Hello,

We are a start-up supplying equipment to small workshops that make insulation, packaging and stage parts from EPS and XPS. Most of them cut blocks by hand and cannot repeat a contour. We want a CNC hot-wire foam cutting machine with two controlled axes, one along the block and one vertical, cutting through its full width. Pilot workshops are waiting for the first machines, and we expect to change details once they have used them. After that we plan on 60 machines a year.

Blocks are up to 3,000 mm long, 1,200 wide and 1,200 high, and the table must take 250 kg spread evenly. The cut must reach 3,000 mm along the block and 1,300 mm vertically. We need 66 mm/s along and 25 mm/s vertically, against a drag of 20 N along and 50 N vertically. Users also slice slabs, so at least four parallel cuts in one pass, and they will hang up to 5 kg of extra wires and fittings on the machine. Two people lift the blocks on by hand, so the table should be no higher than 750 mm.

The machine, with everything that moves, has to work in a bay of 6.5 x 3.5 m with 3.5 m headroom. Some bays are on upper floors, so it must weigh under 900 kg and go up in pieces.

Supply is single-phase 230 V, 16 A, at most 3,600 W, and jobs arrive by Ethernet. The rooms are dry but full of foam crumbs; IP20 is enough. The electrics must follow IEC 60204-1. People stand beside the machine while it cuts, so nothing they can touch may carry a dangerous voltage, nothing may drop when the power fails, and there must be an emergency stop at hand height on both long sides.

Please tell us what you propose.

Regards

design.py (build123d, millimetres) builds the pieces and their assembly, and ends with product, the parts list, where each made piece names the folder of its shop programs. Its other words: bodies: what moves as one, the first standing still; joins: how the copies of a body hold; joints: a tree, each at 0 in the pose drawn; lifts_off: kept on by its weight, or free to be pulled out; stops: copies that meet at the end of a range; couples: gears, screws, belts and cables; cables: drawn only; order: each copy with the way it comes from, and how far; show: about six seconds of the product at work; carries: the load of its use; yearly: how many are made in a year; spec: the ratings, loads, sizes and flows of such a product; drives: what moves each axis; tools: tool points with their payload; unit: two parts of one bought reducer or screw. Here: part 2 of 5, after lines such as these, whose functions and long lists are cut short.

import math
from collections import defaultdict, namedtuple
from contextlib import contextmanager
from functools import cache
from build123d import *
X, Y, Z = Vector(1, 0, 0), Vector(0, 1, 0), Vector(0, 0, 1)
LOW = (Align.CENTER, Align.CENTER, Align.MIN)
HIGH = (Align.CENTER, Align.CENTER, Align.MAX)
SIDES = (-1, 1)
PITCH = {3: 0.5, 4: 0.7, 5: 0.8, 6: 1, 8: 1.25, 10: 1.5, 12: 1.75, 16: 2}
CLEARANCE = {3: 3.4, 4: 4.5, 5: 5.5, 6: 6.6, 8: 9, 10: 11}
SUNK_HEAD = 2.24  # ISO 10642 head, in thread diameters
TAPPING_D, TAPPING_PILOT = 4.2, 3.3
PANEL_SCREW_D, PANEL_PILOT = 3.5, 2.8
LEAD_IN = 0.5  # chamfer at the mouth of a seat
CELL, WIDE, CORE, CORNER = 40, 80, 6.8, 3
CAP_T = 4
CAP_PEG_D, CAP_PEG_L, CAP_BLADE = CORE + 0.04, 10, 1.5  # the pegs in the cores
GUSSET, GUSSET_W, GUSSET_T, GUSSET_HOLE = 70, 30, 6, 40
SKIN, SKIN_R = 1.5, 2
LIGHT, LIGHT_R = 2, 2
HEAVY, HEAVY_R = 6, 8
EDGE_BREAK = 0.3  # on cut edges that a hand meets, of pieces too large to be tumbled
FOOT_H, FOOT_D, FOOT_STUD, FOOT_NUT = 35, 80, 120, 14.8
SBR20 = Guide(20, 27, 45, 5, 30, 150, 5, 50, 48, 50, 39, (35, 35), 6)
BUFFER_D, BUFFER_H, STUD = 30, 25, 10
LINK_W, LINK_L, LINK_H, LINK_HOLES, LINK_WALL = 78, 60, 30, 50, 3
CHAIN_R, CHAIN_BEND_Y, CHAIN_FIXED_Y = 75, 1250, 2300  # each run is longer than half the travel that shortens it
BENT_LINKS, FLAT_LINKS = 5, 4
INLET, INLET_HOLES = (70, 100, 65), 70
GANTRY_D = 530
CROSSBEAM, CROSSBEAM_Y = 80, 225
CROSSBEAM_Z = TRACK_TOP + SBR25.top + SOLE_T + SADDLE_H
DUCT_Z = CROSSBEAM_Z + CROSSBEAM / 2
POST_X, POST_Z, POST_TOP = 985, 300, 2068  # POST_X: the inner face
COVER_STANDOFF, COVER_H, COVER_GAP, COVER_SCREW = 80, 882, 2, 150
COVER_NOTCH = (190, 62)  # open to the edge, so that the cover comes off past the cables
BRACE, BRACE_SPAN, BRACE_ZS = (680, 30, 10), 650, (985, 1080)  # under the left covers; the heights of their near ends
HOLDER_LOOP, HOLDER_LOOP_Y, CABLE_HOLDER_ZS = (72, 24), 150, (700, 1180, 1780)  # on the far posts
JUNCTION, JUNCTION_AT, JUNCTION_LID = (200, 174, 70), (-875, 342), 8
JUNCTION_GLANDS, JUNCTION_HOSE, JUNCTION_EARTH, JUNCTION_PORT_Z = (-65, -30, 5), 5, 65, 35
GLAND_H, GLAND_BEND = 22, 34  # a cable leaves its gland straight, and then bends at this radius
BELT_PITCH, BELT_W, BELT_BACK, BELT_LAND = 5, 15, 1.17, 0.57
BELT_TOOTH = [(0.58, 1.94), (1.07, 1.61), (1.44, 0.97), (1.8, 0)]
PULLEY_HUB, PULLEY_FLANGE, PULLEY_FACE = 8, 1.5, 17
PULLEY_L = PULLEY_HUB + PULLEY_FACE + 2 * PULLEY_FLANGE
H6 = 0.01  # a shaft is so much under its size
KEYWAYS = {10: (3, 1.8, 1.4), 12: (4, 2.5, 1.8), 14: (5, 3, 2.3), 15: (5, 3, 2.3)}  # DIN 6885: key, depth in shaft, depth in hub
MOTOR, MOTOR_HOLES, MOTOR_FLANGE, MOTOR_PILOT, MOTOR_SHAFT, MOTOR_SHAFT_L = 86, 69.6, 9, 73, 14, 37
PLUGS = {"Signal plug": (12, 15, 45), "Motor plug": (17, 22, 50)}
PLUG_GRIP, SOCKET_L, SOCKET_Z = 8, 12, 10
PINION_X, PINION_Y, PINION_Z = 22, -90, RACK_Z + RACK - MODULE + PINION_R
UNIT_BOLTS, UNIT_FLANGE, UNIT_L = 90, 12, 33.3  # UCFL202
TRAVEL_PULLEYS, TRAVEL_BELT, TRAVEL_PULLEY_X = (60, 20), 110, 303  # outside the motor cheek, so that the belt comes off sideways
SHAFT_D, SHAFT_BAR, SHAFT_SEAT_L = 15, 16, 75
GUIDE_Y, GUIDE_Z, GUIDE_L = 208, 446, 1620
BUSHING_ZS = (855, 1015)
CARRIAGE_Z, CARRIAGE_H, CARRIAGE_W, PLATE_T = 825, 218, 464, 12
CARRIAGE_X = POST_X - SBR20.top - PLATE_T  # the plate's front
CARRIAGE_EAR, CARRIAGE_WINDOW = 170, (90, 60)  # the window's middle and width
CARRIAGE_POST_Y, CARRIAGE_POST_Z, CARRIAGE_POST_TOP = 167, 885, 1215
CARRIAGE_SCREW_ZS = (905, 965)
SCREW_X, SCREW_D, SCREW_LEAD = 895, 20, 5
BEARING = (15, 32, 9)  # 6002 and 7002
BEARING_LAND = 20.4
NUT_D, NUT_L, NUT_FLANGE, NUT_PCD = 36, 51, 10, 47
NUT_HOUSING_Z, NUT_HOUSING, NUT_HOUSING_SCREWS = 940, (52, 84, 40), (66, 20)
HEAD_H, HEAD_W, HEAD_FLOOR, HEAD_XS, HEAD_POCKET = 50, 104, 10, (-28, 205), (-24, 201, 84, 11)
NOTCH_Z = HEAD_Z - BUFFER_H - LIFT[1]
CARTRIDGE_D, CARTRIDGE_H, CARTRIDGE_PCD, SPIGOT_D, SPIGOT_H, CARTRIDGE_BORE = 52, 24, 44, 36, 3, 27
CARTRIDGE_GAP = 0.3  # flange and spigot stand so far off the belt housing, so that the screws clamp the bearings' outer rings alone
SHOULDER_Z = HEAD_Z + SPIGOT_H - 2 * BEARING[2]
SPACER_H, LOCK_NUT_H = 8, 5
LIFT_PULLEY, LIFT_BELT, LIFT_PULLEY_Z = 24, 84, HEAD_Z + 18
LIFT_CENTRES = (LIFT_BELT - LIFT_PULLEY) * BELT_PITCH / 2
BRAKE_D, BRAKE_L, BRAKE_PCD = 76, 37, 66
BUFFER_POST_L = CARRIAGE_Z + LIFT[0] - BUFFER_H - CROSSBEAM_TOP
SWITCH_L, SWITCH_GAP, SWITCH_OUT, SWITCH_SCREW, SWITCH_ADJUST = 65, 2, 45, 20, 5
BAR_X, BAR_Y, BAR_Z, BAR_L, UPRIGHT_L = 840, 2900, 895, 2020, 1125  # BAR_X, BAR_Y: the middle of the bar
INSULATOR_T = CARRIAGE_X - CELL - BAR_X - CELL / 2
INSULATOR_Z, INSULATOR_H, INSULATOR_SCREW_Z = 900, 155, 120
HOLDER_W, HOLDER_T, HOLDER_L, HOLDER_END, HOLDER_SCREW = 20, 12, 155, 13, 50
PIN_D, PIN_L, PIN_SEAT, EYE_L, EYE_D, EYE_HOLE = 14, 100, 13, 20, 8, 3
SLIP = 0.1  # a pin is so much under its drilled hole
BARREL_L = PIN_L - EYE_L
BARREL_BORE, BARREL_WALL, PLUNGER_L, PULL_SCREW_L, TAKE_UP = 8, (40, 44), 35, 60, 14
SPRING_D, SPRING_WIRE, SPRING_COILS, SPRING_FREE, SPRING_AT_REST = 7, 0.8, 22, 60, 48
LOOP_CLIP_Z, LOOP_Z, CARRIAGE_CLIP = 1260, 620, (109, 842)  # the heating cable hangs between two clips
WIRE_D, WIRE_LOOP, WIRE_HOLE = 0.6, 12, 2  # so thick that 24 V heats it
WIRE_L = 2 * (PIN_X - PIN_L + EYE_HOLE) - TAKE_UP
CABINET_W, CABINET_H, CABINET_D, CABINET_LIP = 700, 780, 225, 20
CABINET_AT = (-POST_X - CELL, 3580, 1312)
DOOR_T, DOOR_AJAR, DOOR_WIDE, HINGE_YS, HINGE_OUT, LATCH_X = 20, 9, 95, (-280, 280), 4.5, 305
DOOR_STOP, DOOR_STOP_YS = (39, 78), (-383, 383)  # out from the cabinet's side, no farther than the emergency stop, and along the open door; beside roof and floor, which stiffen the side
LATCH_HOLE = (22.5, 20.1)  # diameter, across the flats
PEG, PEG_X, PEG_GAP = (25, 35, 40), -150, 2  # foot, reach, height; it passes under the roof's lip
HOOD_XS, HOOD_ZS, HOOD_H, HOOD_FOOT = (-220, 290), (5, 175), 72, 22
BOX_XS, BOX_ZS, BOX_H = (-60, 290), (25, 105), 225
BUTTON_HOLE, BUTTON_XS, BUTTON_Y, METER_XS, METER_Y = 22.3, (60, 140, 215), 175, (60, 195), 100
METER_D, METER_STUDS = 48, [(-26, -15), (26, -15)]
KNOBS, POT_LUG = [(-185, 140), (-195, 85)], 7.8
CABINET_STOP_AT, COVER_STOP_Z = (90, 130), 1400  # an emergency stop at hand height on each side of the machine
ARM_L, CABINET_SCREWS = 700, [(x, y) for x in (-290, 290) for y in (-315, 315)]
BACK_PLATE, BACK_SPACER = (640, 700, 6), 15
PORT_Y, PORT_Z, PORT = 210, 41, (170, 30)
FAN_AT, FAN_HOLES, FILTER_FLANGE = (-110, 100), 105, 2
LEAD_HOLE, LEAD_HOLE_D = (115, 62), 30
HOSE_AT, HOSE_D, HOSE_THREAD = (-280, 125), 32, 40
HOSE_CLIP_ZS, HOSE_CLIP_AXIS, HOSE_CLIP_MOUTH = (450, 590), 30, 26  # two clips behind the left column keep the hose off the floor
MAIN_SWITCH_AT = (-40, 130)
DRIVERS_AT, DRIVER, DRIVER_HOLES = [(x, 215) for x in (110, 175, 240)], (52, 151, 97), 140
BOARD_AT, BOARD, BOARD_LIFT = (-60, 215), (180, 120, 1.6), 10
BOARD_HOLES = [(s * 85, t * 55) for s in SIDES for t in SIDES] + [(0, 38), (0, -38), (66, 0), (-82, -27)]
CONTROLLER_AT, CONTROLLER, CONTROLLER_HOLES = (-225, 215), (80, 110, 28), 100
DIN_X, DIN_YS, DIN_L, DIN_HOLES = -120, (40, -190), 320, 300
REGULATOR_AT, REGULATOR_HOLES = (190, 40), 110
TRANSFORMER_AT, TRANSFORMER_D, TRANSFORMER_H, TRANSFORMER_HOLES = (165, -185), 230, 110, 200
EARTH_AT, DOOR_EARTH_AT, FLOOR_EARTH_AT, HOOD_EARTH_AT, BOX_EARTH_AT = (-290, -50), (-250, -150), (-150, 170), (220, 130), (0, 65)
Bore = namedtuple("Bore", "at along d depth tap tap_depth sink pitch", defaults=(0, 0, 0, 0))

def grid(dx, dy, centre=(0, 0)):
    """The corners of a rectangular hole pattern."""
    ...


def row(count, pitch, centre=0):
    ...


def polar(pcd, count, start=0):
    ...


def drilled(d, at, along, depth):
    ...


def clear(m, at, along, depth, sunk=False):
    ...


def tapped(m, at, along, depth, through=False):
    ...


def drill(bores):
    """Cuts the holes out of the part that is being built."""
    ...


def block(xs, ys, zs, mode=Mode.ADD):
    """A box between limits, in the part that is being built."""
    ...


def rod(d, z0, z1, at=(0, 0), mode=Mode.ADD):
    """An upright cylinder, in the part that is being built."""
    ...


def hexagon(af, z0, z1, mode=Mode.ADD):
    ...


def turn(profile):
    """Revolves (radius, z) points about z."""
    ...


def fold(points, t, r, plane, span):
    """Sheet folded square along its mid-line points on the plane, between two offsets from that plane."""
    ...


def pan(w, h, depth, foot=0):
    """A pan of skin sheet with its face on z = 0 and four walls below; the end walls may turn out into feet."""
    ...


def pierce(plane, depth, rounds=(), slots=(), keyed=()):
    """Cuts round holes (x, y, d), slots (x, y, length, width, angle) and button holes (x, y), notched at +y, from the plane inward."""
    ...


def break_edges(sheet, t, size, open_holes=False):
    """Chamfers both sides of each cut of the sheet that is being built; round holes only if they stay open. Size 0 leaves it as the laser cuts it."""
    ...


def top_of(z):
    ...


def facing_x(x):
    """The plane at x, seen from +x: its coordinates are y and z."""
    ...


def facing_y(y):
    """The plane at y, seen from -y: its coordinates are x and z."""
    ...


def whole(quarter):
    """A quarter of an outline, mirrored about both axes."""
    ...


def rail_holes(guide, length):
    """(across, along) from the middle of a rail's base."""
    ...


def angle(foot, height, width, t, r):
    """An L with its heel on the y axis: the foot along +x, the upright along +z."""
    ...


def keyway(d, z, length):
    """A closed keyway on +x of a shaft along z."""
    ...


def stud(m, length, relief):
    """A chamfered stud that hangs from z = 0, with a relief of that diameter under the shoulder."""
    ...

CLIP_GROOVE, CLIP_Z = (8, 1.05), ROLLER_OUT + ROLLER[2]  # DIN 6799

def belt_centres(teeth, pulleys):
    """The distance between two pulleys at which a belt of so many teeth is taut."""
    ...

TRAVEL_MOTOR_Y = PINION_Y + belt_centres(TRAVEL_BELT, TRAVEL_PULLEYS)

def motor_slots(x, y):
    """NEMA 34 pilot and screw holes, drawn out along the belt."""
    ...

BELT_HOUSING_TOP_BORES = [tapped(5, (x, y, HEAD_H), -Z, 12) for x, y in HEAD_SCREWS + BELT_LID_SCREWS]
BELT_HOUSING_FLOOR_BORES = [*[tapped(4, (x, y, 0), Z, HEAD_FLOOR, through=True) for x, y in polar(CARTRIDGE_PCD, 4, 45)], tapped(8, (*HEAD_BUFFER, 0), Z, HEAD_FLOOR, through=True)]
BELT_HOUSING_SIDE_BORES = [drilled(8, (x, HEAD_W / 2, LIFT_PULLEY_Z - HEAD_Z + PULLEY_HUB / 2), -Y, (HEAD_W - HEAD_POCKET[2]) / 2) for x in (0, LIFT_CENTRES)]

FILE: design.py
def make_belt_housing():
    x0, x1, width, radius = HEAD_POCKET
    with BuildPart() as housing:
        with BuildSketch(), Locations((sum(HEAD_XS) / 2, 0)):
            RectangleRounded(HEAD_XS[1] - HEAD_XS[0], HEAD_W, CORNER)
        extrude(amount=HEAD_H)
        with BuildSketch(top_of(HEAD_FLOOR)), Locations(((x0 + x1) / 2, 0)):
            RectangleRounded(x1 - x0, width, radius)
        extrude(amount=HEAD_H, mode=Mode.SUBTRACT)
        pierce(top_of(HEAD_FLOOR), HEAD_FLOOR, [(0, 0, CARTRIDGE_BORE)], motor_slots(LIFT_CENTRES, 0))
        rod(SPIGOT_D, 0, SPIGOT_H, mode=Mode.SUBTRACT)
        chamfer(housing.edges().filter_by(GeomType.CIRCLE).group_by(Axis.Z)[0].sort_by_distance((0, 0, 0))[0], LEAD_IN)
        drill(BELT_HOUSING_TOP_BORES + BELT_HOUSING_FLOOR_BORES + BELT_HOUSING_SIDE_BORES)
    return housing.part


# Turned outlines: (radius, z), from the free end toward the chuck
CARTRIDGE_FLANGE, CARTRIDGE_SHOULDER = CARTRIDGE_H - CARTRIDGE_GAP, CARTRIDGE_H + SPIGOT_H - 2 * BEARING[2]
CARTRIDGE_TOP = CARTRIDGE_FLANGE + SPIGOT_H
CARTRIDGE_OUTSIDE = [(SPIGOT_D / 2 - 0.52, CARTRIDGE_TOP), (SPIGOT_D / 2 - 0.02, CARTRIDGE_TOP - 0.5), (SPIGOT_D / 2 - 0.02, CARTRIDGE_FLANGE), (CARTRIDGE_D / 2 - 0.5, CARTRIDGE_FLANGE), (CARTRIDGE_D / 2, CARTRIDGE_FLANGE - 0.5), (CARTRIDGE_D / 2, 0)]
CARTRIDGE_INSIDE = [(BEARING[1] / 2 + 0.5, CARTRIDGE_TOP), (BEARING[1] / 2, CARTRIDGE_TOP - 0.5), (BEARING[1] / 2, CARTRIDGE_SHOULDER), (CARTRIDGE_BORE / 2, CARTRIDGE_SHOULDER), (CARTRIDGE_BORE / 2, 0)]
CARTRIDGE_BORES = [clear(4, (x, y, 0), Z, CARTRIDGE_FLANGE) for x, y in polar(CARTRIDGE_PCD, 4, 45)]


def make_bearing_cartridge():
    with BuildPart() as cartridge:
        turn(CARTRIDGE_OUTSIDE + CARTRIDGE_INSIDE[::-1])
        drill(CARTRIDGE_BORES)
    return cartridge.part


SPACER_OUTSIDE = [(9.7, SPACER_H), (10, SPACER_H - 0.3), (10, 0)]
SPACER_INSIDE = [(BEARING[0] / 2 + 0.35, SPACER_H), (BEARING[0] / 2 + 0.05, SPACER_H - 0.3), (BEARING[0] / 2 + 0.05, 0)]


def make_bearing_spacer():
    with BuildPart() as spacer:
        turn(SPACER_OUTSIDE + SPACER_INSIDE[::-1])
    return spacer.part


BUFFER_POST_OUTSIDE = [*stud(8, STUD + 1, 6.2), (BUFFER_D / 2 - 1, 0), (BUFFER_D / 2, 1), (BUFFER_D / 2, BUFFER_POST_L)]
BUFFER_POST_BORES = [tapped(8, (0, 0, BUFFER_POST_L), -Z, STUD + 3)]
BUFFER_POST_TOMMY = [drilled(6, (BUFFER_D / 2, 0, BUFFER_POST_L / 5), -X, BUFFER_D)]


def make_buffer_post():
    with BuildPart() as post:
        turn([(0, -STUD - 1), *BUFFER_POST_OUTSIDE, (0, BUFFER_POST_L)])
        drill(BUFFER_POST_BORES + BUFFER_POST_TOMMY)
    return post.part


BUSHING_SCREWS = [p for s in SIDES for z in BUSHING_ZS for p in grid(*SBR20.pattern, (s * GUIDE_Y, z - CARRIAGE_Z))]
CARRIAGE_POST_SCREWS = [(s * x, z - CARRIAGE_Z) for s in SIDES for x in row(2, CELL, CARRIAGE_POST_Y) for z in CARRIAGE_SCREW_ZS]
NUT_HOUSING_HOLES = grid(*NUT_HOUSING_SCREWS, (0, NUT_HOUSING_Z + NUT_HOUSING[2] / 2 - CARRIAGE_Z))
CARRIAGE_PLATE_BORES = [
    *[clear(6, (x, y, PLATE_T), -Z, PLATE_T, sunk=True) for x, y in BUSHING_SCREWS],
    *[clear(8, (x, y, PLATE_T), -Z, PLATE_T) for x, y in CARRIAGE_POST_SCREWS],
    *[tapped(6, (x, y, PLATE_T), -Z, PLATE_T, through=True) for x, y in [*NUT_HOUSING_HOLES, (-CARRIAGE_CLIP[0], CARRIAGE_CLIP[1] - CARRIAGE_Z)]],
]


def make_carriage_plate(edge=EDGE_BREAK):
    """y is up and +z the front; the upper buffer meets it between its ears."""
    ear, notch = CARRIAGE_EAR, NOTCH_Z - CARRIAGE_Z
    half = [(CARRIAGE_W / 2, 0), (CARRIAGE_W / 2, CARRIAGE_H), (ear, CARRIAGE_H), (ear, notch)]
    with BuildPart() as plate:
        with BuildSketch() as outline:
            Polygon(*half, *[(-x, y) for x, y in half[::-1]], align=None)
            fillet(outline.vertices(), CORNER)
            with Locations(*[(s * CARRIAGE_WINDOW[0], notch / 2) for s in SIDES]):
                RectangleRounded(CARRIAGE_WINDOW[1], notch - 70, 10, mode=Mode.SUBTRACT)
        extrude(amount=PLATE_T)
        break_edges(plate, PLATE_T, edge)
        drill(CARRIAGE_PLATE_BORES)
    return plate.part


NUT_HOUSING_XS = (CARRIAGE_X - SCREW_X - NUT_HOUSING[0], CARRIAGE_X - SCREW_X)
NUT_HOUSING_BORES = [tapped(6, (x, y, 0), Z, 12) for x, y in polar(NUT_PCD, 4, 45)]
NUT_HOUSING_SIDE_BORES = [clear(6, (NUT_HOUSING_XS[0], y, z), X, NUT_HOUSING[0]) for y, z in grid(*NUT_HOUSING_SCREWS, (0, NUT_HOUSING[2] / 2))]


def make_nut_housing():
    with BuildPart() as housing:
        with BuildSketch(), Locations((sum(NUT_HOUSING_XS) / 2, 0)):
            RectangleRounded(*NUT_HOUSING[:2], CORNER)
        extrude(amount=NUT_HOUSING[2])
        rod(NUT_D, 0, NUT_HOUSING[2], mode=Mode.SUBTRACT)
        chamfer(housing.faces().sort_by(Axis.Z)[0].inner_wires()[0].edges(), LEAD_IN)
        drill(NUT_HOUSING_BORES + NUT_HOUSING_SIDE_BORES)
    return housing.part


INNER_SLOT_Y = CROSSBEAM_Y - CELL / 2
BRACE_RISE = math.sqrt(BRACE_SPAN**2 - (2 * INNER_SLOT_Y) ** 2)
BRACE_BORES = [clear(8, (x, 0, BRACE[2]), -Z, BRACE[2]) for x in row(2, BRACE_SPAN)]


def make_column_brace():
    with BuildPart() as brace:
        Box(*BRACE, align=LOW)
        drill(BRACE_BORES)
    return brace.part


COVER_SCREWS = grid(2 * INNER_SLOT_Y, COVER_H - 2 * COVER_SCREW, (0, COVER_H / 2))
UPPER_COVER_Z = POST_Z + COVER_H + COVER_GAP


def cover():
    """A channel along z, its web's outside on x = 0."""
    mid, half = SKIN / 2, (GANTRY_D - SKIN) / 2
    edge = 0.5 - COVER_STANDOFF - SKIN
    fold([(edge, -half), (-mid, -half), (-mid, half), (edge, half)], SKIN, SKIN_R, Plane.XY, (0, COVER_H))
    pierce(facing_x(0), SKIN, [(y, z, CLEARANCE[6]) for y, z in COVER_SCREWS])


def make_column_cover(edge=EDGE_BREAK):
    with BuildPart() as sheet:
        cover()
        break_edges(sheet, SKIN, edge)
    return sheet.part


def make_ported_cover(edge=EDGE_BREAK):  # the port faces the cabinet
    high, deep = COVER_NOTCH
    with BuildPart() as sheet:
        cover()
        with BuildSketch(facing_y(-GANTRY_D / 2)), Locations((-COVER_STANDOFF - SKIN, CABINET_AT[2] + PORT_Y - UPPER_COVER_Z)):
            RectangleRounded(2 * deep, high, 15)
        extrude(amount=-SKIN, mode=Mode.SUBTRACT)
        break_edges(sheet, SKIN, edge)
    return sheet.part


def make_stop_cover(edge=EDGE_BREAK):  # it carries the right side's emergency stop
    with BuildPart() as sheet:
        cover()
        pierce(facing_x(0), SKIN, keyed=[(0, COVER_STOP_Z - UPPER_COVER_Z)])
        break_edges(sheet, SKIN, edge)
    return sheet.part


# ---------------------------------------------------------------- Wire frames

INSULATOR_BAR_SCREWS = [(0, z - INSULATOR_Z) for z in row(2, CELL, BAR_Z + CELL)]
INSULATOR_POST_SCREWS = [(x, INSULATOR_SCREW_Z) for x in row(2, CELL)]
INSULATOR_GRIP, INSULATOR_SINK_D = 12, 15


def make_insulator():
    """The bar lies on +z and the carriage on z = 0; the screws of each are sunk away from the other."""
    with BuildPart() as plate:
        with BuildSketch(), Locations((0, INSULATOR_H / 2)):
            RectangleRounded(2 * CELL, INSULATOR_H, CORNER)
        extrude(amount=INSULATOR_T)
        drill([clear(8, (x, y, 0), Z, INSULATOR_T) for x, y in INSULATOR_BAR_SCREWS + INSULATOR_POST_SCREWS])
        for at in INSULATOR_BAR_SCREWS:
            rod(INSULATOR_SINK_D, 0, INSULATOR_T - GUSSET_T, at, Mode.SUBTRACT)
        for at in INSULATOR_POST_SCREWS:
            rod(INSULATOR_SINK_D, INSULATOR_GRIP, INSULATOR_T, at, Mode.SUBTRACT)
    return plate.part


HOLDER_LEG_BORES = [
    drilled(PIN_SEAT, (0, 0, HOLDER_T), -Z, HOLDER_T),
    tapped(5, (-HOLDER_END, 0, HOLDER_T / 2), X, HOLDER_END - PIN_SEAT / 2 + 1, through=True),
    clear(6, (HOLDER_SCREW, 0, HOLDER_T), -Z, HOLDER_T),
]


def make_holder_leg():
    with BuildPart() as leg:
        block((-HOLDER_END, HOLDER_L - HOLDER_END), (-HOLDER_W / 2, HOLDER_W / 2), (0, HOLDER_T))
        drill(HOLDER_LEG_BORES)
    return leg.part


EYE_OUTSIDE = [(EYE_D / 2 - 1.5, EYE_L), (EYE_D / 2, EYE_L - 1.5), (EYE_D / 2, EYE_L - 8), (PIN_D / 2, EYE_L - 11), (PIN_D / 2, 0)]


def spigot(hole, length):
    """A chamfered end that hangs from a pin's shoulder on z = 0, and slips into that hole."""
    r = (hole - SLIP) / 2
    return [(r - LEAD_IN, -length), (r, LEAD_IN - length), (r, 0), (PIN_D / 2, 0)]


PIN_ROOT, PLUNGER = spigot(PIN_SEAT, HOLDER_T), spigot(BARREL_BORE, PLUNGER_L)


def eye_hole(tip):
    return [drilled(WIRE_HOLE, (0, EYE_D / 2, tip - EYE_HOLE), -Y, EYE_D)]


def make_anchor_pin():
    with BuildPart() as pin:
        turn([(0, -HOLDER_T), *PIN_ROOT, *[(r, z + BARREL_L) for r, z in EYE_OUTSIDE[-2::-1]], (0, PIN_L)])
        drill(eye_hole(PIN_L))
    return pin.part


# The spring's chamber, the plunger's guide, and the way for the screw through the wall between them
BARREL_BORES = [
    drilled(BARREL_BORE, (0, 0, -HOLDER_T), Z, HOLDER_T + BARREL_WALL[0]),
    drilled(BARREL_BORE, (0, 0, BARREL_L), -Z, BARREL_L - BARREL_WALL[1]),
    clear(4, (0, 0, BARREL_L), -Z, BARREL_L - BARREL_WALL[0]),
]


def make_spring_barrel():
    with BuildPart() as barrel:
        turn([(0, -HOLDER_T), *PIN_ROOT, (PIN_D / 2, BARREL_L), (0, BARREL_L)])
        drill(BARREL_BORES)
    return barrel.part


WIRE_EYE_BORES = [tapped(4, (0, 0, -PLUNGER_L), Z, 10)]


def make_wire_eye():
    with BuildPart() as eye:
        turn([(0, -PLUNGER_L), *PLUNGER, *EYE_OUTSIDE[-2::-1], (0, EYE_L)])
        drill(WIRE_EYE_BORES + eye_hole(EYE_L))
    return eye.part


def make_wire_spring(length):
    """It carries its wire's 3 to 4 A, so it is of carbon steel, which has a quarter of the resistance of stainless."""
    with BuildPart() as spring:
        rod(SPRING_D, 0, length)
        rod(SPRING_D - 2 * SPRING_WIRE, 0, length, mode=Mode.SUBTRACT)
    return spring.part


# ---------------------------------------------------------------- Cabinet

def make_cabinet_shell(edge=EDGE_BREAK):
    mid, side = SKIN / 2, (CABINET_W - SKIN) / 2
    half = [(side, mid), (side, CABINET_D - mid), (CABINET_W / 2 - CABINET_LIP, CABINET_D - mid)]
    with BuildPart() as shell:
        fold([(-u, v) for u, v in half[::-1]] + half, SKIN, SKIN_R, Plane.XZ, (-CABINET_H / 2, CABINET_H / 2))
        pierce(top_of(SKIN), SKIN, [(x, y, CLEARANCE[8]) for x, y in CABINET_SCREWS])
        pierce(facing_x(CABINET_W / 2), SKIN, slots=[(PORT_Y, PORT_Z, *PORT, 0)])
        pierce(facing_x(SKIN - CABINET_W / 2), SKIN, keyed=[MAIN_SWITCH_AT, CABINET_STOP_AT])
        break_edges(shell, SKIN, edge)
    return shell.part


def cabinet_end(side):
    """Roof (side 1) or floor (-1): it lies inside the shell's end, its outside on y = 0, with a lip between the shell's lips."""
    mid, lip = SKIN / 2, CABINET_W / 2 - CABINET_LIP - 0.5
    fold([(-side * mid, SKIN), (-side * mid, CABINET_D - mid), (-side * CABINET_LIP, CABINET_D - mid)], SKIN, SKIN_R, Plane.YZ, (-lip, lip))
    with BuildSketch(facing_y(0)) as outline, Locations((0, CABINET_D / 2 - 2)):
        RectangleRounded(CABINET_W - 2 * SKIN, CABINET_D - 2 * SKIN - 4, SKIN_R)
    extrude(outline.sketch, amount=side * SKIN)


HOOD_MID = (sum(HOOD_XS) / 2, sum(HOOD_ZS) / 2)
HOOD_SIZE = (HOOD_XS[1] - HOOD_XS[0], HOOD_ZS[1] - HOOD_ZS[0])
HOOD_SCREWS = grid(HOOD_SIZE[0] + HOOD_FOOT + 4, 120, HOOD_MID)
BOX_MID = (sum(BOX_XS) / 2, sum(BOX_ZS) / 2)
BOX_SIZE = (BOX_XS[1] - BOX_XS[0], BOX_ZS[1] - BOX_ZS[0])
BOX_SCREWS = grid(BOX_SIZE[0] - 60, 36, (BOX_MID[0], BOX_MID[1] - 10))
LID_SCREW_YS, LID_SCREW_Z = row(2, BOX_H - 60), 12


def make_cabinet_roof(edge=EDGE_BREAK):
    with BuildPart() as roof:
        cabinet_end(1)
        fan = [(*FAN_AT, 116), *[(x, z, CLEARANCE[4]) for x, z in grid(FAN_HOLES, FAN_HOLES, FAN_AT)]]
        pierce(facing_y(-SKIN), SKIN, [*fan, (*LEAD_HOLE, LEAD_HOLE_D), *[(x, z, TAPPING_PILOT) for x, z in HOOD_SCREWS]])
        break_edges(roof, SKIN, edge)
    return roof.part


def make_cabinet_floor(edge=EDGE_BREAK):
    with BuildPart() as floor:
        cabinet_end(-1)
        pierce(facing_y(0), SKIN, [(*HOSE_AT, HOSE_THREAD + 0.5)], [(x, 110, 120, 5, 90) for x in row(16, 14, 150)])
        break_edges(floor, SKIN, edge)
    return floor.part


def make_cabinet_door(edge=EDGE_BREAK):
    with BuildPart() as door:
        pan(CABINET_W, CABINET_H, DOOR_T)
        with BuildSketch(), Locations((LATCH_X, 0)):
            Circle(LATCH_HOLE[0] / 2)
            Rectangle(*LATCH_HOLE, mode=Mode.INTERSECT)
        extrude(amount=-SKIN, mode=Mode.SUBTRACT)
        break_edges(door, SKIN, edge)
    return door.part


def make_door_peg():
    """It stands on edge under the roof's lip, so that the door lifts off its hinges only when it is open."""
    with BuildPart() as peg:
        angle(*PEG, LIGHT, LIGHT_R)
    return peg.part


def on_hood(x, z):
    """A place on the cabinet's roof, in the hood's coordinates."""
    return x - HOOD_MID[0], HOOD_MID[1] - z


def make_fan_hood(edge=EDGE_BREAK):
    w, h = HOOD_SIZE
    with BuildPart() as hood:
        pan(w, h, HOOD_H, HOOD_FOOT)
        pots = [(*on_hood(x + u, z), d) for x, z in KNOBS for u, d in ((0, 7.5), (POT_LUG, 3))]
        pierce(top_of(0), SKIN, [(*on_hood(*LEAD_HOLE), LEAD_HOLE_D), *pots, *[(*on_hood(*p), TAPPING_PILOT) for p in BOX_SCREWS]])
        pierce(top_of(SKIN - HOOD_H), SKIN, [(*on_hood(*p), CLEARANCE[4]) for p in HOOD_SCREWS])
        pierce(facing_y(h / 2 - SKIN), SKIN, slots=[(x, -HOOD_H / 2, 44, 5, 90) for x in row(24, 12, -70)])  # vents at the back
        break_edges(hood, SKIN, edge)
    return hood.part


def on_box(x, y):
    """A place on the button box's face, from the cabinet's middle and the hood's top."""
    return x - BOX_MID[0], y - BOX_H / 2


def make_button_box(edge=EDGE_BREAK):
    w, depth = BOX_SIZE
    with BuildPart() as box:
        pan(w, BOX_H, depth)
        meters = [(*on_box(x + u, METER_Y + v), d) for x in METER_XS for u, v, d in [(0, 0, METER_D + 0.5), *[(*s, CLEARANCE[3]) for s in METER_STUDS]]]
        pierce(top_of(0), SKIN, meters, keyed=[on_box(x, BUTTON_Y) for x in BUTTON_XS])
        pierce(facing_y(-BOX_H / 2), SKIN, [(x - BOX_MID[0], z - BOX_ZS[1], d) for x, z, d in [(*LEAD_HOLE, LEAD_HOLE_D + 10), *[(*p, CLEARANCE[4]) for p in BOX_SCREWS]]])
        for x in (w / 2, SKIN - w / 2):
            pierce(facing_x(x), SKIN, [(y, LID_SCREW_Z - depth, CLEARANCE[4]) for y in LID_SCREW_YS])
        break_edges(box, SKIN, edge)
    return box.part


def make_button_box_lid(edge=EDGE_BREAK):
    mid, half = SKIN / 2, BOX_SIZE[0] / 2 - SKIN
    with BuildPart() as lid:
        fold([(mid - half, 20), (mid - half, mid), (half - mid, mid), (half - mid, 20)], SKIN, SKIN_R, Plane.XZ, (2 - BOX_H / 2, BOX_H / 2 - 2))
        pierce(facing_x(half), 2 * half, [(y, LID_SCREW_Z, TAPPING_PILOT) for y in LID_SCREW_YS])
        break_edges(lid, SKIN, edge)
    return lid.part


def pair(centre, dx=0, dy=0):
    return [(centre[0] + s * dx / 2, centre[1] + s * dy / 2) for s in SIDES]


BOARD_POSTS = [(BOARD_AT[0] + x, BOARD_AT[1] + y) for x, y in BOARD_HOLES]
DIN_SCREWS = [p for y in DIN_YS for p in pair((DIN_X, y), dx=DIN_HOLES)]
TRANSFORMER_SCREWS = grid(TRANSFORMER_HOLES, TRANSFORMER_HOLES, TRANSFORMER_AT)
M4_ON_PLATE = [*[p for at in DRIVERS_AT for p in pair(at, dy=DRIVER_HOLES)], *pair(CONTROLLER_AT, dy=CONTROLLER_HOLES), *DIN_SCREWS, *pair(REGULATOR_AT, dx=REGULATOR_HOLES)]
BACK_PLATE_TAPS = {3: BOARD_POSTS, 4: M4_ON_PLATE, 6: [*TRANSFORMER_SCREWS, EARTH_AT]}
BACK_PLATE_BORES = [tapped(m, (x, y, BACK_PLATE[2]), -Z, BACK_PLATE[2], through=True) for m, places in BACK_PLATE_TAPS.items() for x, y in places]


def make_back_plate():
    """Bare, so that it earths what it carries; every unit comes off it from the front."""
    w, h, t = BACK_PLATE
    with BuildPart() as plate:
        with BuildSketch():
            RectangleRounded(w, h, 6)
        extrude(amount=t)
        pierce(top_of(t), t, [(x, y, CLEARANCE[8]) for x, y in CABINET_SCREWS])
        drill(BACK_PLATE_BORES)
    return plate.part


# Connectors of the interface board: the middle of each, and its poles
BOARD_PLUGS = {
    "supply": (-62, -50, 2), "left brake": (-44, -50, 2), "right brake": (-26, -50, 2), "fan": (-8, -50, 2), "heat": (10, -50, 2), "panel": (38, -50, 6), "safety": (66, -50, 2),
    **{f"switch {k + 1}": (x, 50, 3) for k, x in enumerate(row(6, 24))},
    **{f"driver {k + 1}": (80, y, 4) for k, y in enumerate(row(3, 26))},
    "controller": (-76, 2, 26),
}


def make_interface_board():
    with BuildPart() as board:
        with BuildSketch():
            Rectangle(*BOARD[:2])
            with Locations(*BOARD_HOLES):
                Circle(1.6, mode=Mode.SUBTRACT)
        extrude(amount=BOARD[2])
    return board.part


# ---------------------------------------------------------------- Bought: fasteners and fittings

KEY_SIZE = {3: 2.5, 4: 3, 5: 4, 6: 5, 8: 6, 10: 8}
CAP_HEAD = {3: 5.5, 4: 7, 5: 8.5, 6: 10, 8: 13, 10: 16}
NUT_SIZE = {3: (5.5, 2.4), 4: (7, 3.2), 5: (8, 4.7), 6: (10, 5.2), 10: (16, 8.4), 16: (24, FOOT_NUT), 7: (10, 2), 12: (17, 4), 22: (27, 4), 40: (46, 6)}  # across flats, height


def make_cap_screw(m, length):
    with BuildPart() as screw:
        rod(m, -length, 0)
        rod(CAP_HEAD[m], 0, m)
        hexagon(KEY_SIZE[m], 0.45 * m, m, Mode.SUBTRACT)
    return screw.part


def make_hex_screw(m, length):
    with BuildPart() as screw:
        rod(m, -length, 0)
        hexagon(NUT_SIZE[m][0], 0, 0.64 * m)
    return screw.part


def make_button_screw(m, length):
    r, high = {4: 7.6, 5: 9.5, 6: 10.5}[m] / 2, 0.55 * m
    with BuildPart() as screw:
        turn([(0, -length), (m / 2, -length), (m / 2, 0), (r, 0), (r, 0.2 * high), (0.8 * r, 0.7 * high), (0.45 * r, high), (0, high)])
        hexagon(KEY_SIZE[max(k for k in KEY_SIZE if k < m)], 0.35 * high, high, Mode.SUBTRACT)
    return screw.part


def make_sunk_screw(m, length):
    r = SUNK_HEAD * m / 2
    with BuildPart() as screw:
        turn([(0, -length), (m / 2, -length), (m / 2, m / 2 - r), (r, 0), (0, 0)])
        hexagon(KEY_SIZE[m] - 1, -0.4 * m, 0, Mode.SUBTRACT)
    return screw.part


def make_set_screw(m, length):
    with BuildPart() as screw:
        turn([(0, -length), (m / 2 - 0.6, -length), (m / 2, 0.6 - length), (m / 2, 0), (0, 0)])
        hexagon(m / 2, -0.4 * length, 0, Mode.SUBTRACT)
    return screw.part


def make_tapping_screw(d):
    r, high = {TAPPING_D: (4, 3.1), PANEL_SCREW_D: (3.5, 2.6)}[d]
    with BuildPart() as screw:
        turn([(0, -9.5), (d / 2, -7), (d / 2, 0), (r, 0), (r, 0.6 * high), (0.6 * r, high), (0, high)])
        for size in ((r, 0.9), (0.9, r)):
            with Locations((0, 0, high)):
                Box(*size, 2, align=HIGH, mode=Mode.SUBTRACT)
    return screw.part


def make_nut(m):
    af, high = NUT_SIZE[m]
    with BuildPart() as nut:
        hexagon(af, 0, high)
        rod(m, 0, high, mode=Mode.SUBTRACT)
    return nut.part


def make_insert_nut(m):
    af, high = NUT_SIZE[m]
    with BuildPart() as nut:
        hexagon(af, 0, high)
        rod(0.9 * af, high, {4: 5, 5: 6.2, 10: 11.4}[m])
        rod(m, 0, 2 * high, mode=Mode.SUBTRACT)
    return nut.part


def make_slot_nut(m):
    """Its shoulders lie on z = 0, the slot runs along x."""
    with BuildPart() as nut:
        with BuildSketch(Plane.YZ):
            half = [(4.35, -6.4), (6.75, -4), (6.75, 0), (3.9, 0), (3.9, 1.2)]
            Polygon(*half, *[(-u, v) for u, v in half[::-1]], align=None)
        extrude(amount=10, both=True)
        rod(m, -7, 2, mode=Mode.SUBTRACT)
    return nut.part

def make_corner_bracket():
    """Its heel lies on the y axis, with legs along +x and +z."""
    with BuildPart() as bracket:
        with BuildSketch(Plane.XZ):
            Polygon((0, 0), (GUSSET, 0), (GUSSET, GUSSET_T), (GUSSET_T, GUSSET), (0, GUSSET), align=None)
        extrude(amount=GUSSET_W / 2, both=True)
        block((GUSSET_T, GUSSET), (3 - GUSSET_W / 2, GUSSET_W / 2 - 3), (GUSSET_T, GUSSET), Mode.SUBTRACT)
        drill([clear(8, (GUSSET_HOLE, 0, 0), Z, GUSSET_T), clear(8, (0, 0, GUSSET_HOLE), X, GUSSET_T)])
    return bracket.part


def make_end_cap(w):
    """One round peg locates it. The others are flat ribs, which grip across the row and give along it as the cores' pitch strays."""
    blades = row(w // CELL, CELL)
    locating = blades.pop(len(blades) // 2)
    with BuildPart() as cap:
        with BuildSketch():
            RectangleRounded(w, CELL, CORNER)
        extrude(amount=CAP_T)
        with BuildSketch():
            with Locations(*[(x, 0) for x in blades]):
                Rectangle(CAP_BLADE, CELL)
                Circle(CAP_PEG_D / 2, mode=Mode.INTERSECT)
            with Locations((locating, 0)):
                Circle(CAP_PEG_D / 2)  # its crush ribs are drawn smooth
        extrude(amount=-CAP_PEG_L)
        chamfer(cap.edges().filter_by(GeomType.CIRCLE).group_by(Axis.Z)[0], LEAD_IN)
    return cap.part


def make_foot_stud():
    """The floor is z = 0."""
    with BuildPart() as foot:
        rod(16, FOOT_H, FOOT_H + FOOT_STUD)
        hexagon(24, FOOT_H - 9, FOOT_H)
        rod(12, 13.5, FOOT_H - 9)
        with Locations((0, 0, 13.5)):
            Sphere(10.5)
    return foot.part


def make_foot_pad():
    with BuildPart() as pad:
        turn([(0, 0), (FOOT_D / 2, 0), (FOOT_D / 2, 4), (FOOT_D / 2 - 2, 6), (18, 14.5), (15, 18.5), (0, 18.5)])
        with Locations((0, 0, 13.5)):
            Sphere(10.55, mode=Mode.SUBTRACT)
    return pad.part


def make_buffer():
    with BuildPart() as buffer:
        rod(BUFFER_D, 0, BUFFER_H)
        fillet(buffer.edges().sort_by(Axis.Z)[-1], 3)
        rod(8, -STUD, 0)
    return buffer.part


def make_standoff(m, af, length, stud_length, depth):
    with BuildPart() as standoff:
        hexagon(af, 0, length)
        rod(m, -stud_length, 0)
        rod(m, length - depth, length, mode=Mode.SUBTRACT)
    return standoff.part


def make_sleeve(bore, d, length):
    with BuildPart() as sleeve:
        rod(d, 0, length)
        rod(bore, 0, length, mode=Mode.SUBTRACT)
    return sleeve.part


def make_e_clip():
    with BuildPart() as clip:
        rod(16, 0, 1)
        rod(CLIP_GROOVE[0], 0, 1, mode=Mode.SUBTRACT)
        block((0, 16), (-3.3, 3.3), (0, 1), Mode.SUBTRACT)
    return clip.part


def make_key(size, length):
    """It lies along z, from x = 0 outward."""
    with BuildPart() as key:
        with BuildSketch(Plane.YZ):
            SlotOverall(length, size, rotation=90)
        extrude(amount=size)
    return key.part


def make_hot_wire():
    """Along x, with a twisted loop through the eye at each end."""
    bearing, wide = (WIRE_L - WIRE_HOLE) / 2 + 0.02, EYE_D / 2 + 0.1
    loop = [(bearing, wide), (bearing - EYE_HOLE, wide), (bearing - WIRE_LOOP, 0), (bearing - EYE_HOLE, -wide), (bearing, -wide)]
    with BuildPart() as wire:
        with Locations(Rot(0, 90, 0)):
            Cylinder(WIRE_D / 2, 2 * (bearing - WIRE_LOOP - 0.2))
        for s in SIDES:
            with BuildSketch(Plane.XZ):  # the loops are square in section
                inside = Polygon(*[(s * u, s * v) for u, v in loop], align=None)
                offset(amount=WIRE_D, kind=Kind.INTERSECTION)
                add(inside, mode=Mode.SUBTRACT)
            extrude(amount=0.4 * WIRE_D, both=True)
    return wire.part


# ---------------------------------------------------------------- Bought: guides and drives

def make_round_rail(guide, length, slot=0):
    """Along y, its base on z = 0; slot: the length of its screw holes, if they are drawn out along it."""
    with BuildPart() as rail:
        with BuildSketch(Plane.XZ):
            half = [(guide.base_w / 2, 0), (guide.base_w / 2, guide.base_t), (0.4 * guide.d, guide.base_t), (4, guide.axis - 0.4 * guide.d)]
            Polygon(*half, *[(-u, v) for u, v in half[::-1]], align=None)
            with Locations((0, guide.axis)):
                Circle(guide.d / 2)
        extrude(amount=length / 2, both=True)
        if slot:
            pierce(top_of(guide.base_t), guide.base_t, slots=[(u, v, slot, CLEARANCE[guide.m], 90) for u, v in rail_holes(guide, length)])
        else:
            drill([clear(guide.m, (u, v, 0), Z, guide.base_t) for u, v in rail_holes(guide, length)])
    return rail.part


def make_bushing(guide):
    """Open ball bushing in its block, in the rail's coordinates."""
    low = guide.top - guide.block_h
    with BuildPart() as bushing:
        with BuildSketch(Plane.XZ):
            with Locations((0, low + guide.block_h / 2)):
                RectangleRounded(guide.block_w, guide.block_h, 1)
            with Locations((0, guide.axis)):
                Circle(guide.d / 2 + 0.03, mode=Mode.SUBTRACT)
            Polygon((-0.45 * guide.d, low), (0.45 * guide.d, low), (3, guide.axis), (-3, guide.axis), align=None, mode=Mode.SUBTRACT)
        extrude(amount=guide.block_l / 2, both=True)
        drill([drilled(guide.block_m, (u, v, guide.top), -Z, 13) for u, v in grid(*guide.pattern)])
    return bushing.part


def make_motor(length):
    """The flange lies on z = 0, with room for the screws' heads behind its corners; the socket lies at +y."""
    holes = grid(MOTOR_HOLES, MOTOR_HOLES)
    with BuildPart() as motor:
        with BuildSketch() as outline:
            Rectangle(MOTOR, MOTOR)
            chamfer(outline.vertices(), 6)
        extrude(amount=-length)
        with BuildSketch(top_of(-MOTOR_FLANGE)):
            with Locations(*[Location((x, y), math.degrees(math.atan2(y, x))) * Pos(10, 0) for x, y in holes]):
                SlotCenterToCenter(20, 14)
        extrude(amount=-length, mode=Mode.SUBTRACT)
        rod(MOTOR_PILOT, 0, 2)
        rod(MOTOR_SHAFT + 0.1, -length + 6, 2, mode=Mode.SUBTRACT)
        with Locations(Location((0, MOTOR / 2, SOCKET_Z - length), (-90, 0, 0))):
            Cylinder(PLUGS["Motor plug"][0] / 2, SOCKET_L, align=LOW)
        drill([drilled(6.5, (x, y, 0), -Z, MOTOR_FLANGE) for x, y in holes])
    return motor.part


def make_motor_shaft(length):
    key, depth, _ = KEYWAYS[MOTOR_SHAFT]
    with BuildPart() as shaft:
        rod(MOTOR_SHAFT - H6, 6.1 - length, MOTOR_SHAFT_L)
        chamfer(shaft.edges().sort_by(Axis.Z)[-1], 0.5)
        with BuildSketch(facing_x(MOTOR_SHAFT / 2 - depth)), Locations((0, MOTOR_SHAFT_L - 13)):
            SlotOverall(22, key, rotation=90)
        extrude(amount=key)
    return shaft.part


def hub_bore(d, z0, z1):
    """A bore with its keyway on +x."""
    key, _, depth = KEYWAYS[d]
    rod(d, z0, z1, mode=Mode.SUBTRACT)
    block((0, d / 2 + depth), (-key / 2 - 0.01, key / 2 + 0.01), (z0, z1), Mode.SUBTRACT)


def pulley_hub(teeth):
    return {20: 26, 24: 27, 60: 50}[teeth]


def pulley_set_screw(teeth):
    return (6, 16) if teeth > 30 else (5, 6)


def make_pulley(teeth, bore, flanges, phase=90):
    """The hub lies on z = 0, its set screw on +y; a single flange lies beside the hub; phase: the angle of the first groove."""
    r = teeth * BELT_PITCH / (2 * math.pi) - BELT_LAND
    with BuildSketch() as groove:
        Polygon((0.3, 1.9), (-2.16, 1.4), (-2.16, -1.4), (0.3, -1.9), align=None)
    with BuildPart() as pulley:
        with BuildSketch(top_of(PULLEY_HUB + PULLEY_FLANGE)):
            Circle(r)
            with PolarLocations(r, teeth, phase):
                add(groove.sketch, mode=Mode.SUBTRACT)
        extrude(amount=PULLEY_FACE + PULLEY_FLANGE)
        rod(pulley_hub(teeth), 0, PULLEY_HUB)
        for z in (PULLEY_HUB, PULLEY_L - PULLEY_FLANGE)[:flanges]:
            rod(2 * r + 5, z, z + PULLEY_FLANGE)
        hub_bore(bore, 0, PULLEY_L)
        drill([drilled(pulley_set_screw(teeth)[0], (0, 0, PULLEY_HUB / 2), Y, pulley_hub(teeth))])  # a second one lies over the key
    return pulley.part


def belt_lean(teeth, pulleys):
    return math.asin((pulleys[0] - pulleys[1]) * BELT_PITCH / (2 * math.pi * belt_centres(teeth, pulleys)))


def make_belt(teeth, pulleys):
    """The first pulley turns about z, the second lies on +x; a tooth starts the run on +y."""
    r1, r2 = (n * BELT_PITCH / (2 * math.pi) for n in pulleys)
    centres, a = belt_centres(teeth, pulleys), belt_lean(teeth, pulleys)
    run, wrap = centres * math.cos(a), r2 * (math.pi - 2 * a)

    def point(s, h):
        s %= teeth * BELT_PITCH
        if s < run:
            return (r1 + h) * math.sin(a) + s * math.cos(a), (r1 + h) * math.cos(a) - s * math.sin(a)
        if s < run + wrap:
            t = math.pi / 2 - a - (s - run) / r2
            return centres + (r2 + h) * math.cos(t), (r2 + h) * math.sin(t)
        s -= run + wrap
        if s < run:
            return centres + (r2 + h) * math.sin(a) - s * math.cos(a), -(r2 + h) * math.cos(a) - s * math.sin(a)
        t = a - math.pi / 2 - (s - run) / r1
        return (r1 + h) * math.cos(t), (r1 + h) * math.sin(t)

    tooth = [(-u, v) for u, v in BELT_TOOTH[::-1]] + BELT_TOOTH
    top1, top2 = point(0, BELT_BACK), point(run, BELT_BACK)
    with BuildPart() as belt:
        with BuildSketch():
            with BuildLine():
                Line(top1, top2)
                ThreePointArc(top2, (centres + r2 + BELT_BACK, 0), (top2[0], -top2[1]))
                Line((top2[0], -top2[1]), (top1[0], -top1[1]))
                ThreePointArc((top1[0], -top1[1]), (-r1 - BELT_BACK, 0), top1)
            make_face()
            Polygon(*[point(k * BELT_PITCH + u, -BELT_LAND - v) for k in range(teeth) for u, v in tooth][::-1], align=None, mode=Mode.SUBTRACT)
        extrude(amount=BELT_W / 2, both=True)
    return belt.part


TRAVEL_LEAN = belt_lean(TRAVEL_BELT, TRAVEL_PULLEYS)
BIG_PULLEY_PHASE = 180 - math.degrees(TRAVEL_LEAN)
SMALL_PULLEY_PHASE = BIG_PULLEY_PHASE + (TRAVEL_MOTOR_Y - PINION_Y) * math.cos(TRAVEL_LEAN) / BELT_PITCH * 360 / TRAVEL_PULLEYS[1]


def make_unit_housing():
    """UCFL202: the back lies on z = 0, the bolts on x."""
    with BuildPart() as housing:
        with BuildSketch():
            half = [(UNIT_BOLTS / 2 + 4.7, 10.5), (12.3, 27.3)]
            Polygon(*whole(half), align=None)
            Circle(30)
            with GridLocations(UNIT_BOLTS, 1, 2, 1):
                Circle(11.5)
                Circle(6, mode=Mode.SUBTRACT)
        extrude(amount=UNIT_FLANGE)
        rod(60, UNIT_FLANGE, 25.5)
        rod(28.3, 0, UNIT_L, mode=Mode.SUBTRACT)
    return housing.part


UNIT_GRUB_Z, UNIT_GRUBS = UNIT_L - 4.8, [Y.rotate(Axis.Z, a) for a in (0, 120)]


def make_unit_ring():
    with BuildPart() as ring:
        rod(28.2, 2.3, UNIT_L)
        rod(SHAFT_D, 0, UNIT_L, mode=Mode.SUBTRACT)
        drill([drilled(6, (0, 0, UNIT_GRUB_Z), way, 15) for way in UNIT_GRUBS])
    return ring.part


SCREW_L = SHOULDER_Z - CROSSBEAM_Z
JOURNAL_L = LIFT_PULLEY_Z - SHOULDER_Z
SCREW_KEYS = [(12, SCREW_L + JOURNAL_L + PULLEY_L / 2, 20), (10, -PLATE_T - 14, 10)]  # shaft, middle, length


def make_ball_screw():
    """The lower shoulder lies on z = 0; both ends are machined to order, the lower journal to k5 and the upper one to h6."""
    with BuildPart() as screw:
        rod(SCREW_D, 0, SCREW_L)
        rod(BEARING[0], -BEARING[2] - 1, SCREW_L + JOURNAL_L)
        rod(12 - H6, SCREW_L, SCREW_L + JOURNAL_L + PULLEY_L)
        rod(10 - H6, -PLATE_T - 24, 0)
        ends = screw.edges().filter_by(GeomType.CIRCLE).sort_by(Axis.Z)
        chamfer([ends[0], ends[-1]], 0.5)
        for d, z, length in SCREW_KEYS:
            keyway(d, z, length)
    return screw.part


def make_ball_nut():
    """The flange's seat lies on z = 0, its flats face along x."""
    with BuildPart() as nut:
        with BuildSketch():
            Circle(29)
            Rectangle(44, 58, mode=Mode.INTERSECT)
            with Locations(*polar(NUT_PCD, 4, 45), *polar(NUT_PCD, 2, 90)):
                Circle(CLEARANCE[6] / 2, mode=Mode.SUBTRACT)
        extrude(amount=-NUT_FLANGE)
        rod(NUT_D - 0.03, 0, NUT_L - NUT_FLANGE)
        rod(SCREW_D + 0.04, -NUT_FLANGE, NUT_L, mode=Mode.SUBTRACT)
    return nut.part


def make_bearing_ring(inner, size=BEARING, land=BEARING_LAND):
    bore, outside, width = size
    return make_sleeve(bore, land, width) if inner else make_sleeve(land + 0.1, outside, width)


def make_lock_nut():
    with BuildPart() as nut:
        turn([(BEARING[0] / 2, 0), (10.2, 0), (12.5, 1.3), (12.5, LOCK_NUT_H), (BEARING[0] / 2, LOCK_NUT_H)])
        with PolarLocations(12.5, 4):
            Box(4, 4, 2 * LOCK_NUT_H, mode=Mode.SUBTRACT)
    return nut.part


def make_brake_body():
    """The flange lies on z = 0: flange, friction disc, armature, coil. The socket lies at +y."""
    with BuildPart() as brake:
        rod(BRAKE_D, 0, 5)
        rod(BRAKE_D, 10.7, BRAKE_L)
        for at in polar(BRAKE_PCD, 3):
            rod(7, 5, 10.7, at)
        rod(22, 0, BRAKE_L, mode=Mode.SUBTRACT)
        with Locations(Location((0, BRAKE_D / 2 - 1, BRAKE_L - SOCKET_Z), (-90, 0, 0))):
            Cylinder(PLUGS["Signal plug"][0] / 2, SOCKET_L + 1, align=LOW)
        drill([clear(4, (x, y, 0), Z, BRAKE_L) for x, y in polar(BRAKE_PCD, 3)])
    return brake.part


def make_brake_rotor():
    with BuildPart() as rotor:
        rod(56, 5.1, 10.6)
        rod(18, 5.1, 20)
        hub_bore(10, 0, BRAKE_L)
    return rotor.part


def make_proximity_switch():
    """Its face lies on z = 0; its other end is the socket."""
    with BuildPart() as switch:
        rod(12, 0, SWITCH_L)
    return switch.part


# ---------------------------------------------------------------- Bought: cable fittings

def make_plug(thread, d, length):
    """The mouth of its coupling nut lies on z = 0, and the cable leaves along +z."""
    r = d / 2
    with BuildPart() as plug:  # its pins and keyway are left out
        turn([(0, 0), (r, 0), (r, 14), (r - 1, 14), (r - 1, length - 10), (r - 3, length), (0, length)])
        rod(thread, 0, PLUG_GRIP, mode=Mode.SUBTRACT)
    return plug.part


def make_chain_link():
    """End link of the energy chain, open along y."""
    with BuildPart() as link:
        Box(LINK_W, LINK_L, LINK_H, align=LOW)
        block((LINK_WALL - LINK_W / 2, LINK_W / 2 - LINK_WALL), (-LINK_L, LINK_L), (LINK_WALL, LINK_H), Mode.SUBTRACT)
        fillet(link.edges().filter_by(Axis.X).group_by(Axis.Z)[-1], 12)
        drill([clear(5, (x, 0, 0), Z, LINK_WALL) for x in row(2, LINK_HOLES)])
    return link.part


LINK_PITCH = 2 * CHAIN_R * math.sin(math.pi / (2 * BENT_LINKS))


def make_energy_chain():
    """The links that roll, about x, and the first that lie flat; the two runs, whose length changes, are drawn as cables"""
    pins = [Vector(k * LINK_PITCH, -CHAIN_R) for k in range(FLAT_LINKS, 0, -1)]
    pins += [Vector(0, -CHAIN_R).rotate(Axis.Z, -180 * k / BENT_LINKS) for k in range(BENT_LINKS + 1)]
    links = [Location((a + b) / 2, math.degrees(math.atan2((b - a).Y, (b - a).X))) for a, b in zip(pins, pins[1:])]
    with BuildPart() as chain:
        for k, link in enumerate(links):
            outside = LINK_W / 2 - k % 2 * LINK_WALL
            for x in (-outside, outside - LINK_WALL):
                with BuildSketch(facing_x(x)), Locations(link):
                    SlotCenterToCenter(LINK_PITCH, LINK_H)
                extrude(amount=LINK_WALL)
            with BuildSketch(Plane.YZ), Locations(link), GridLocations(1, LINK_H - LINK_WALL, 1, 2):
                Rectangle(14, LINK_WALL)
            extrude(amount=outside, both=True)
    return chain.part


def make_inlet():
    """Mains and Ethernet come in at +y."""
    w, length, high = INLET
    with BuildPart() as inlet:
        Box(w, length, high, align=LOW)
        fillet(inlet.edges().filter_by(Axis.Y).group_by(Axis.Z)[-1], 6)
        block((8 - w / 2, w / 2 - 8), (length / 2 - 20, length / 2), (12, high - 12), Mode.SUBTRACT)
        with Locations(*[Location((x, length / 2 - 20, high / 2), (-90, 0, 0)) for x in row(3, 14)]):
            Cylinder(2.5, 16, align=LOW)
        drill([drilled(5, (0, y, 0), Z, 12) for y in row(2, INLET_HOLES)])
    return inlet.part


JUNCTION_SCREWS = grid(JUNCTION[0] - 16, JUNCTION[1] - 16)
JUNCTION_MOUNTS = grid(120, CELL, (0, DUCT_Z - JUNCTION_AT[1]))
JUNCTION_DEPTH, JUNCTION_WALL = JUNCTION[2] - JUNCTION_LID, 4
JUNCTION_PORTS = [
    *[Bore(Vector(x, JUNCTION[1] / 2, JUNCTION_PORT_Z), -Y, 20, JUNCTION_WALL, 20, JUNCTION_WALL, pitch=1.5) for x in JUNCTION_GLANDS],
    *[Bore(Vector(x, -JUNCTION[1] / 2, JUNCTION_PORT_Z), Y, d, JUNCTION_WALL, d, JUNCTION_WALL, pitch=1.5) for x, d in ((JUNCTION_EARTH, 20), (JUNCTION_HOSE, HOSE_THREAD))],
    *[Bore(Vector(x, y, JUNCTION_DEPTH), -Z, 4, 10, 4, 10, pitch=PITCH[4]) for x, y in JUNCTION_SCREWS],
]


def make_junction_box():
    w, h, _ = JUNCTION
    with BuildPart() as box:
        with BuildSketch():
            RectangleRounded(w, h, 8)
        extrude(amount=JUNCTION_DEPTH)
        with BuildSketch(top_of(JUNCTION_WALL)):
            Rectangle(w - 2 * JUNCTION_WALL, h - 2 * JUNCTION_WALL)
            with Locations(*JUNCTION_SCREWS):
                Circle(7, mode=Mode.SUBTRACT)
        extrude(amount=JUNCTION_DEPTH, mode=Mode.SUBTRACT)
        drill(JUNCTION_PORTS + [clear(6, (x, y, 0), Z, JUNCTION_WALL) for x, y in JUNCTION_MOUNTS])
    return box.part


def make_junction_terminals():
    with BuildPart() as strip:
        block((-80, 80), (-15, 15), (0, 42))
        for x in row(9, 17):
            rod(5, 38, 42, (x, 0), Mode.SUBTRACT)
    return strip.part


def make_junction_lid():
    with BuildPart() as lid:
        with BuildSketch():
            RectangleRounded(*JUNCTION[:2], 8)
        extrude(amount=JUNCTION_LID)
        fillet(lid.edges().group_by(Axis.Z)[-1], 2)
        with BuildSketch():
            Rectangle(JUNCTION[0] - 30, JUNCTION[1] - 30)
        extrude(amount=JUNCTION_LID - 3, mode=Mode.SUBTRACT)
        drill([clear(4, (x, y, 0), Z, JUNCTION_LID) for x, y in JUNCTION_SCREWS])
    return lid.part


def make_gland(thread, bore):
    with BuildPart() as gland:
        hexagon(1.15 * thread, 0, 5)
        turn([(0, -8), (thread / 2, -8), (thread / 2, 8), (0.56 * thread, 8), (0.56 * thread, 17), (bore / 2 + 1.5, GLAND_H), (0, GLAND_H)])
        rod(bore, -8, GLAND_H, mode=Mode.SUBTRACT)
    return gland.part


ELBOW, ELBOW_R, ELBOW_SOCKET = 42, 35, 20


def make_hose_elbow():
    """Its thread points to -z; the hose enters along -y."""
    with BuildPart() as elbow:
        hexagon(46, 0, 5)
        rod(HOSE_THREAD, -10, ELBOW - ELBOW_R)
        rod(HOSE_D + 1, -10, ELBOW - ELBOW_R, mode=Mode.SUBTRACT)
        with BuildSketch(top_of(ELBOW - ELBOW_R)):
            Circle(HOSE_THREAD / 2)
            Circle((HOSE_D + 1) / 2, mode=Mode.SUBTRACT)
        revolve(axis=Axis((0, ELBOW_R, ELBOW - ELBOW_R), -X), revolution_arc=90)
        extrude(elbow.faces().sort_by(Axis.Y)[-1], amount=ELBOW_SOCKET)
    return elbow.part


def make_grommet(length, width):
    """For skin sheet between z = 0 and -SKIN, with a round or oblong hole."""
    with BuildPart() as grommet:
        for grow, z0, z1, mode in ((4, 0, 1.5, Mode.ADD), (0, -SKIN, 0, Mode.ADD), (2, -SKIN - 1.5, -SKIN, Mode.ADD), (-5, -SKIN - 1.5, 1.5, Mode.SUBTRACT)):
            with BuildSketch(top_of(z0)):
                SlotOverall(length + grow, width + grow) if length > width else Circle((width + grow) / 2)
            extrude(amount=z1 - z0, mode=mode)
    return grommet.part


def make_cable_bush(hole):
    r = hole / 2
    with BuildPart() as bush:  # its barbs are drawn smooth
        turn([(r - 1.5, -3), (r + 0.02, -3), (r + 0.02, 0), (r + 2, 0), (r + 2, 1.5), (r - 1, 1.5), (r - 1.5, 1)])
    return bush.part


LUG_L, LUG_T, LUG_AXIS, LOCK_WASHER_T, WELD_FLANGE = 30, 2, 4.5, 0.7, 1


def make_cable_lug():
    """Its eye lies on z = 0, the barrel along +x."""
    with BuildPart() as lug:
        with BuildSketch(), Locations((4, 0)):
            SlotOverall(20, 12)
        extrude(amount=LUG_T)
        with Locations(Location((12, 0, LUG_AXIS), (0, 90, 0))):
            Cylinder(4.4, LUG_L - 12, align=LOW)
        rod(6.4, 0, LUG_T, mode=Mode.SUBTRACT)
    return lug.part


CLIP_EYE = (14, 0, 6)


def make_cable_clip():
    """Its screw stands on z; the cable runs along y."""
    with BuildPart() as clip:
        block((-7, CLIP_EYE[0]), (-6, 6), (0, LUG_T))
        with Locations(Location(CLIP_EYE, (90, 0, 0))):
            Cylinder(5.9, 12)
            Cylinder(4, 12, mode=Mode.SUBTRACT)
        rod(6.4, 0, LUG_T, mode=Mode.SUBTRACT)
    return clip.part


HOLDER_FOOT_T = 4


def make_cable_holder():
    """Its screw stands on z; the cables run along y, through a loop that snaps open."""
    (w, h), wall, wide = HOLDER_LOOP, 3, 12
    x = INNER_SLOT_Y - HOLDER_LOOP_Y
    with BuildPart() as holder:
        with BuildSketch(Plane.XZ), Locations((x, PORT_Z)):
            RectangleRounded(w + 2 * wall, h + 2 * wall, 2 * wall)
            RectangleRounded(w, h, wall, mode=Mode.SUBTRACT)
        extrude(amount=wide / 2, both=True)
        block((x - w / 2 - wall, x - w / 2), (-wide / 2, wide / 2), (0, PORT_Z))
        block((-8, x - w / 2), (-wide / 2, wide / 2), (0, HOLDER_FOOT_T))
        drill([clear(6, (0, 0, 0), Z, HOLDER_FOOT_T)])
    return holder.part


def make_conduit_clip():
    """Its screw stands on z; the hose runs along y, and snaps in between the jaws."""
    wall, wide = 3, 20
    with BuildPart() as clip:  # the ribs that catch in the hose's grooves are left out
        with BuildSketch(Plane.XZ) as jaws:
            Rectangle(HOSE_CLIP_MOUTH + 2 * wall, HOSE_CLIP_AXIS, align=(Align.CENTER, Align.MIN))
            with Locations((0, HOSE_CLIP_AXIS)):
                Circle(HOSE_D / 2 + wall)
                Circle(HOSE_D / 2, mode=Mode.SUBTRACT)
                RectangleRounded(HOSE_CLIP_MOUTH, 2 * (HOSE_CLIP_AXIS - HOLDER_FOOT_T), wall, mode=Mode.SUBTRACT)
            fillet(jaws.vertices().group_by(Axis.Y)[-1], 1)
        extrude(amount=wide / 2, both=True)
        drill([clear(6, (0, 0, 0), Z, HOLDER_FOOT_T)])
    return clip.part


# ---------------------------------------------------------------- Bought: cabinet fittings and switchgear; each stands on z = 0

def make_hinge_leaf(side):
    """The pin's axis is y; the lower leaf (-1) carries the pin and lies toward -z, the upper one toward +z."""
    ys = (0, side * 25)
    with BuildPart() as leaf:
        block((HINGE_OUT - 2, HINGE_OUT), ys, (side * 1.5, side * 16))
        with Locations(Rot(-side * 90, 0, 0)):
            Cylinder(HINGE_OUT - 0.2, 25, align=LOW)
        with Locations(Rot(-90, 0, 0)):
            Cylinder(2.5 + 0.05 * (side > 0), 20 + side, align=LOW, mode=Mode.ADD if side < 0 else Mode.SUBTRACT)
    return leaf.part


def make_door_stop():
    """In the hinge's coordinates; the open door's front comes to lie along its face."""
    out, reach = DOOR_STOP
    root, tip = (Vector(u, DOOR_T).rotate(Axis.Z, DOOR_WIDE) for u in (-6, reach))
    with BuildPart() as stop:
        with BuildSketch(Plane.XZ) as outline:
            Polygon((HINGE_OUT, -90), (HINGE_OUT, -10), (root.X, root.Y), (tip.X, tip.Y), (HINGE_OUT - out, tip.Y), (HINGE_OUT - out, -50), align=None)
            fillet(outline.vertices().group_by(Axis.Y)[-1], 3)
        extrude(amount=HEAVY / 2, both=True)
    return stop.part


def make_latch_body():
    with BuildPart() as body:
        turn([(5.05, -18), (11, -18), (11, 0), (14, 0), (12.5, 4), (5.05, 4)])
        for s in SIDES:
            block((-11, 11), (s * 10, s * 12), (-18, 0), Mode.SUBTRACT)
    return body.part
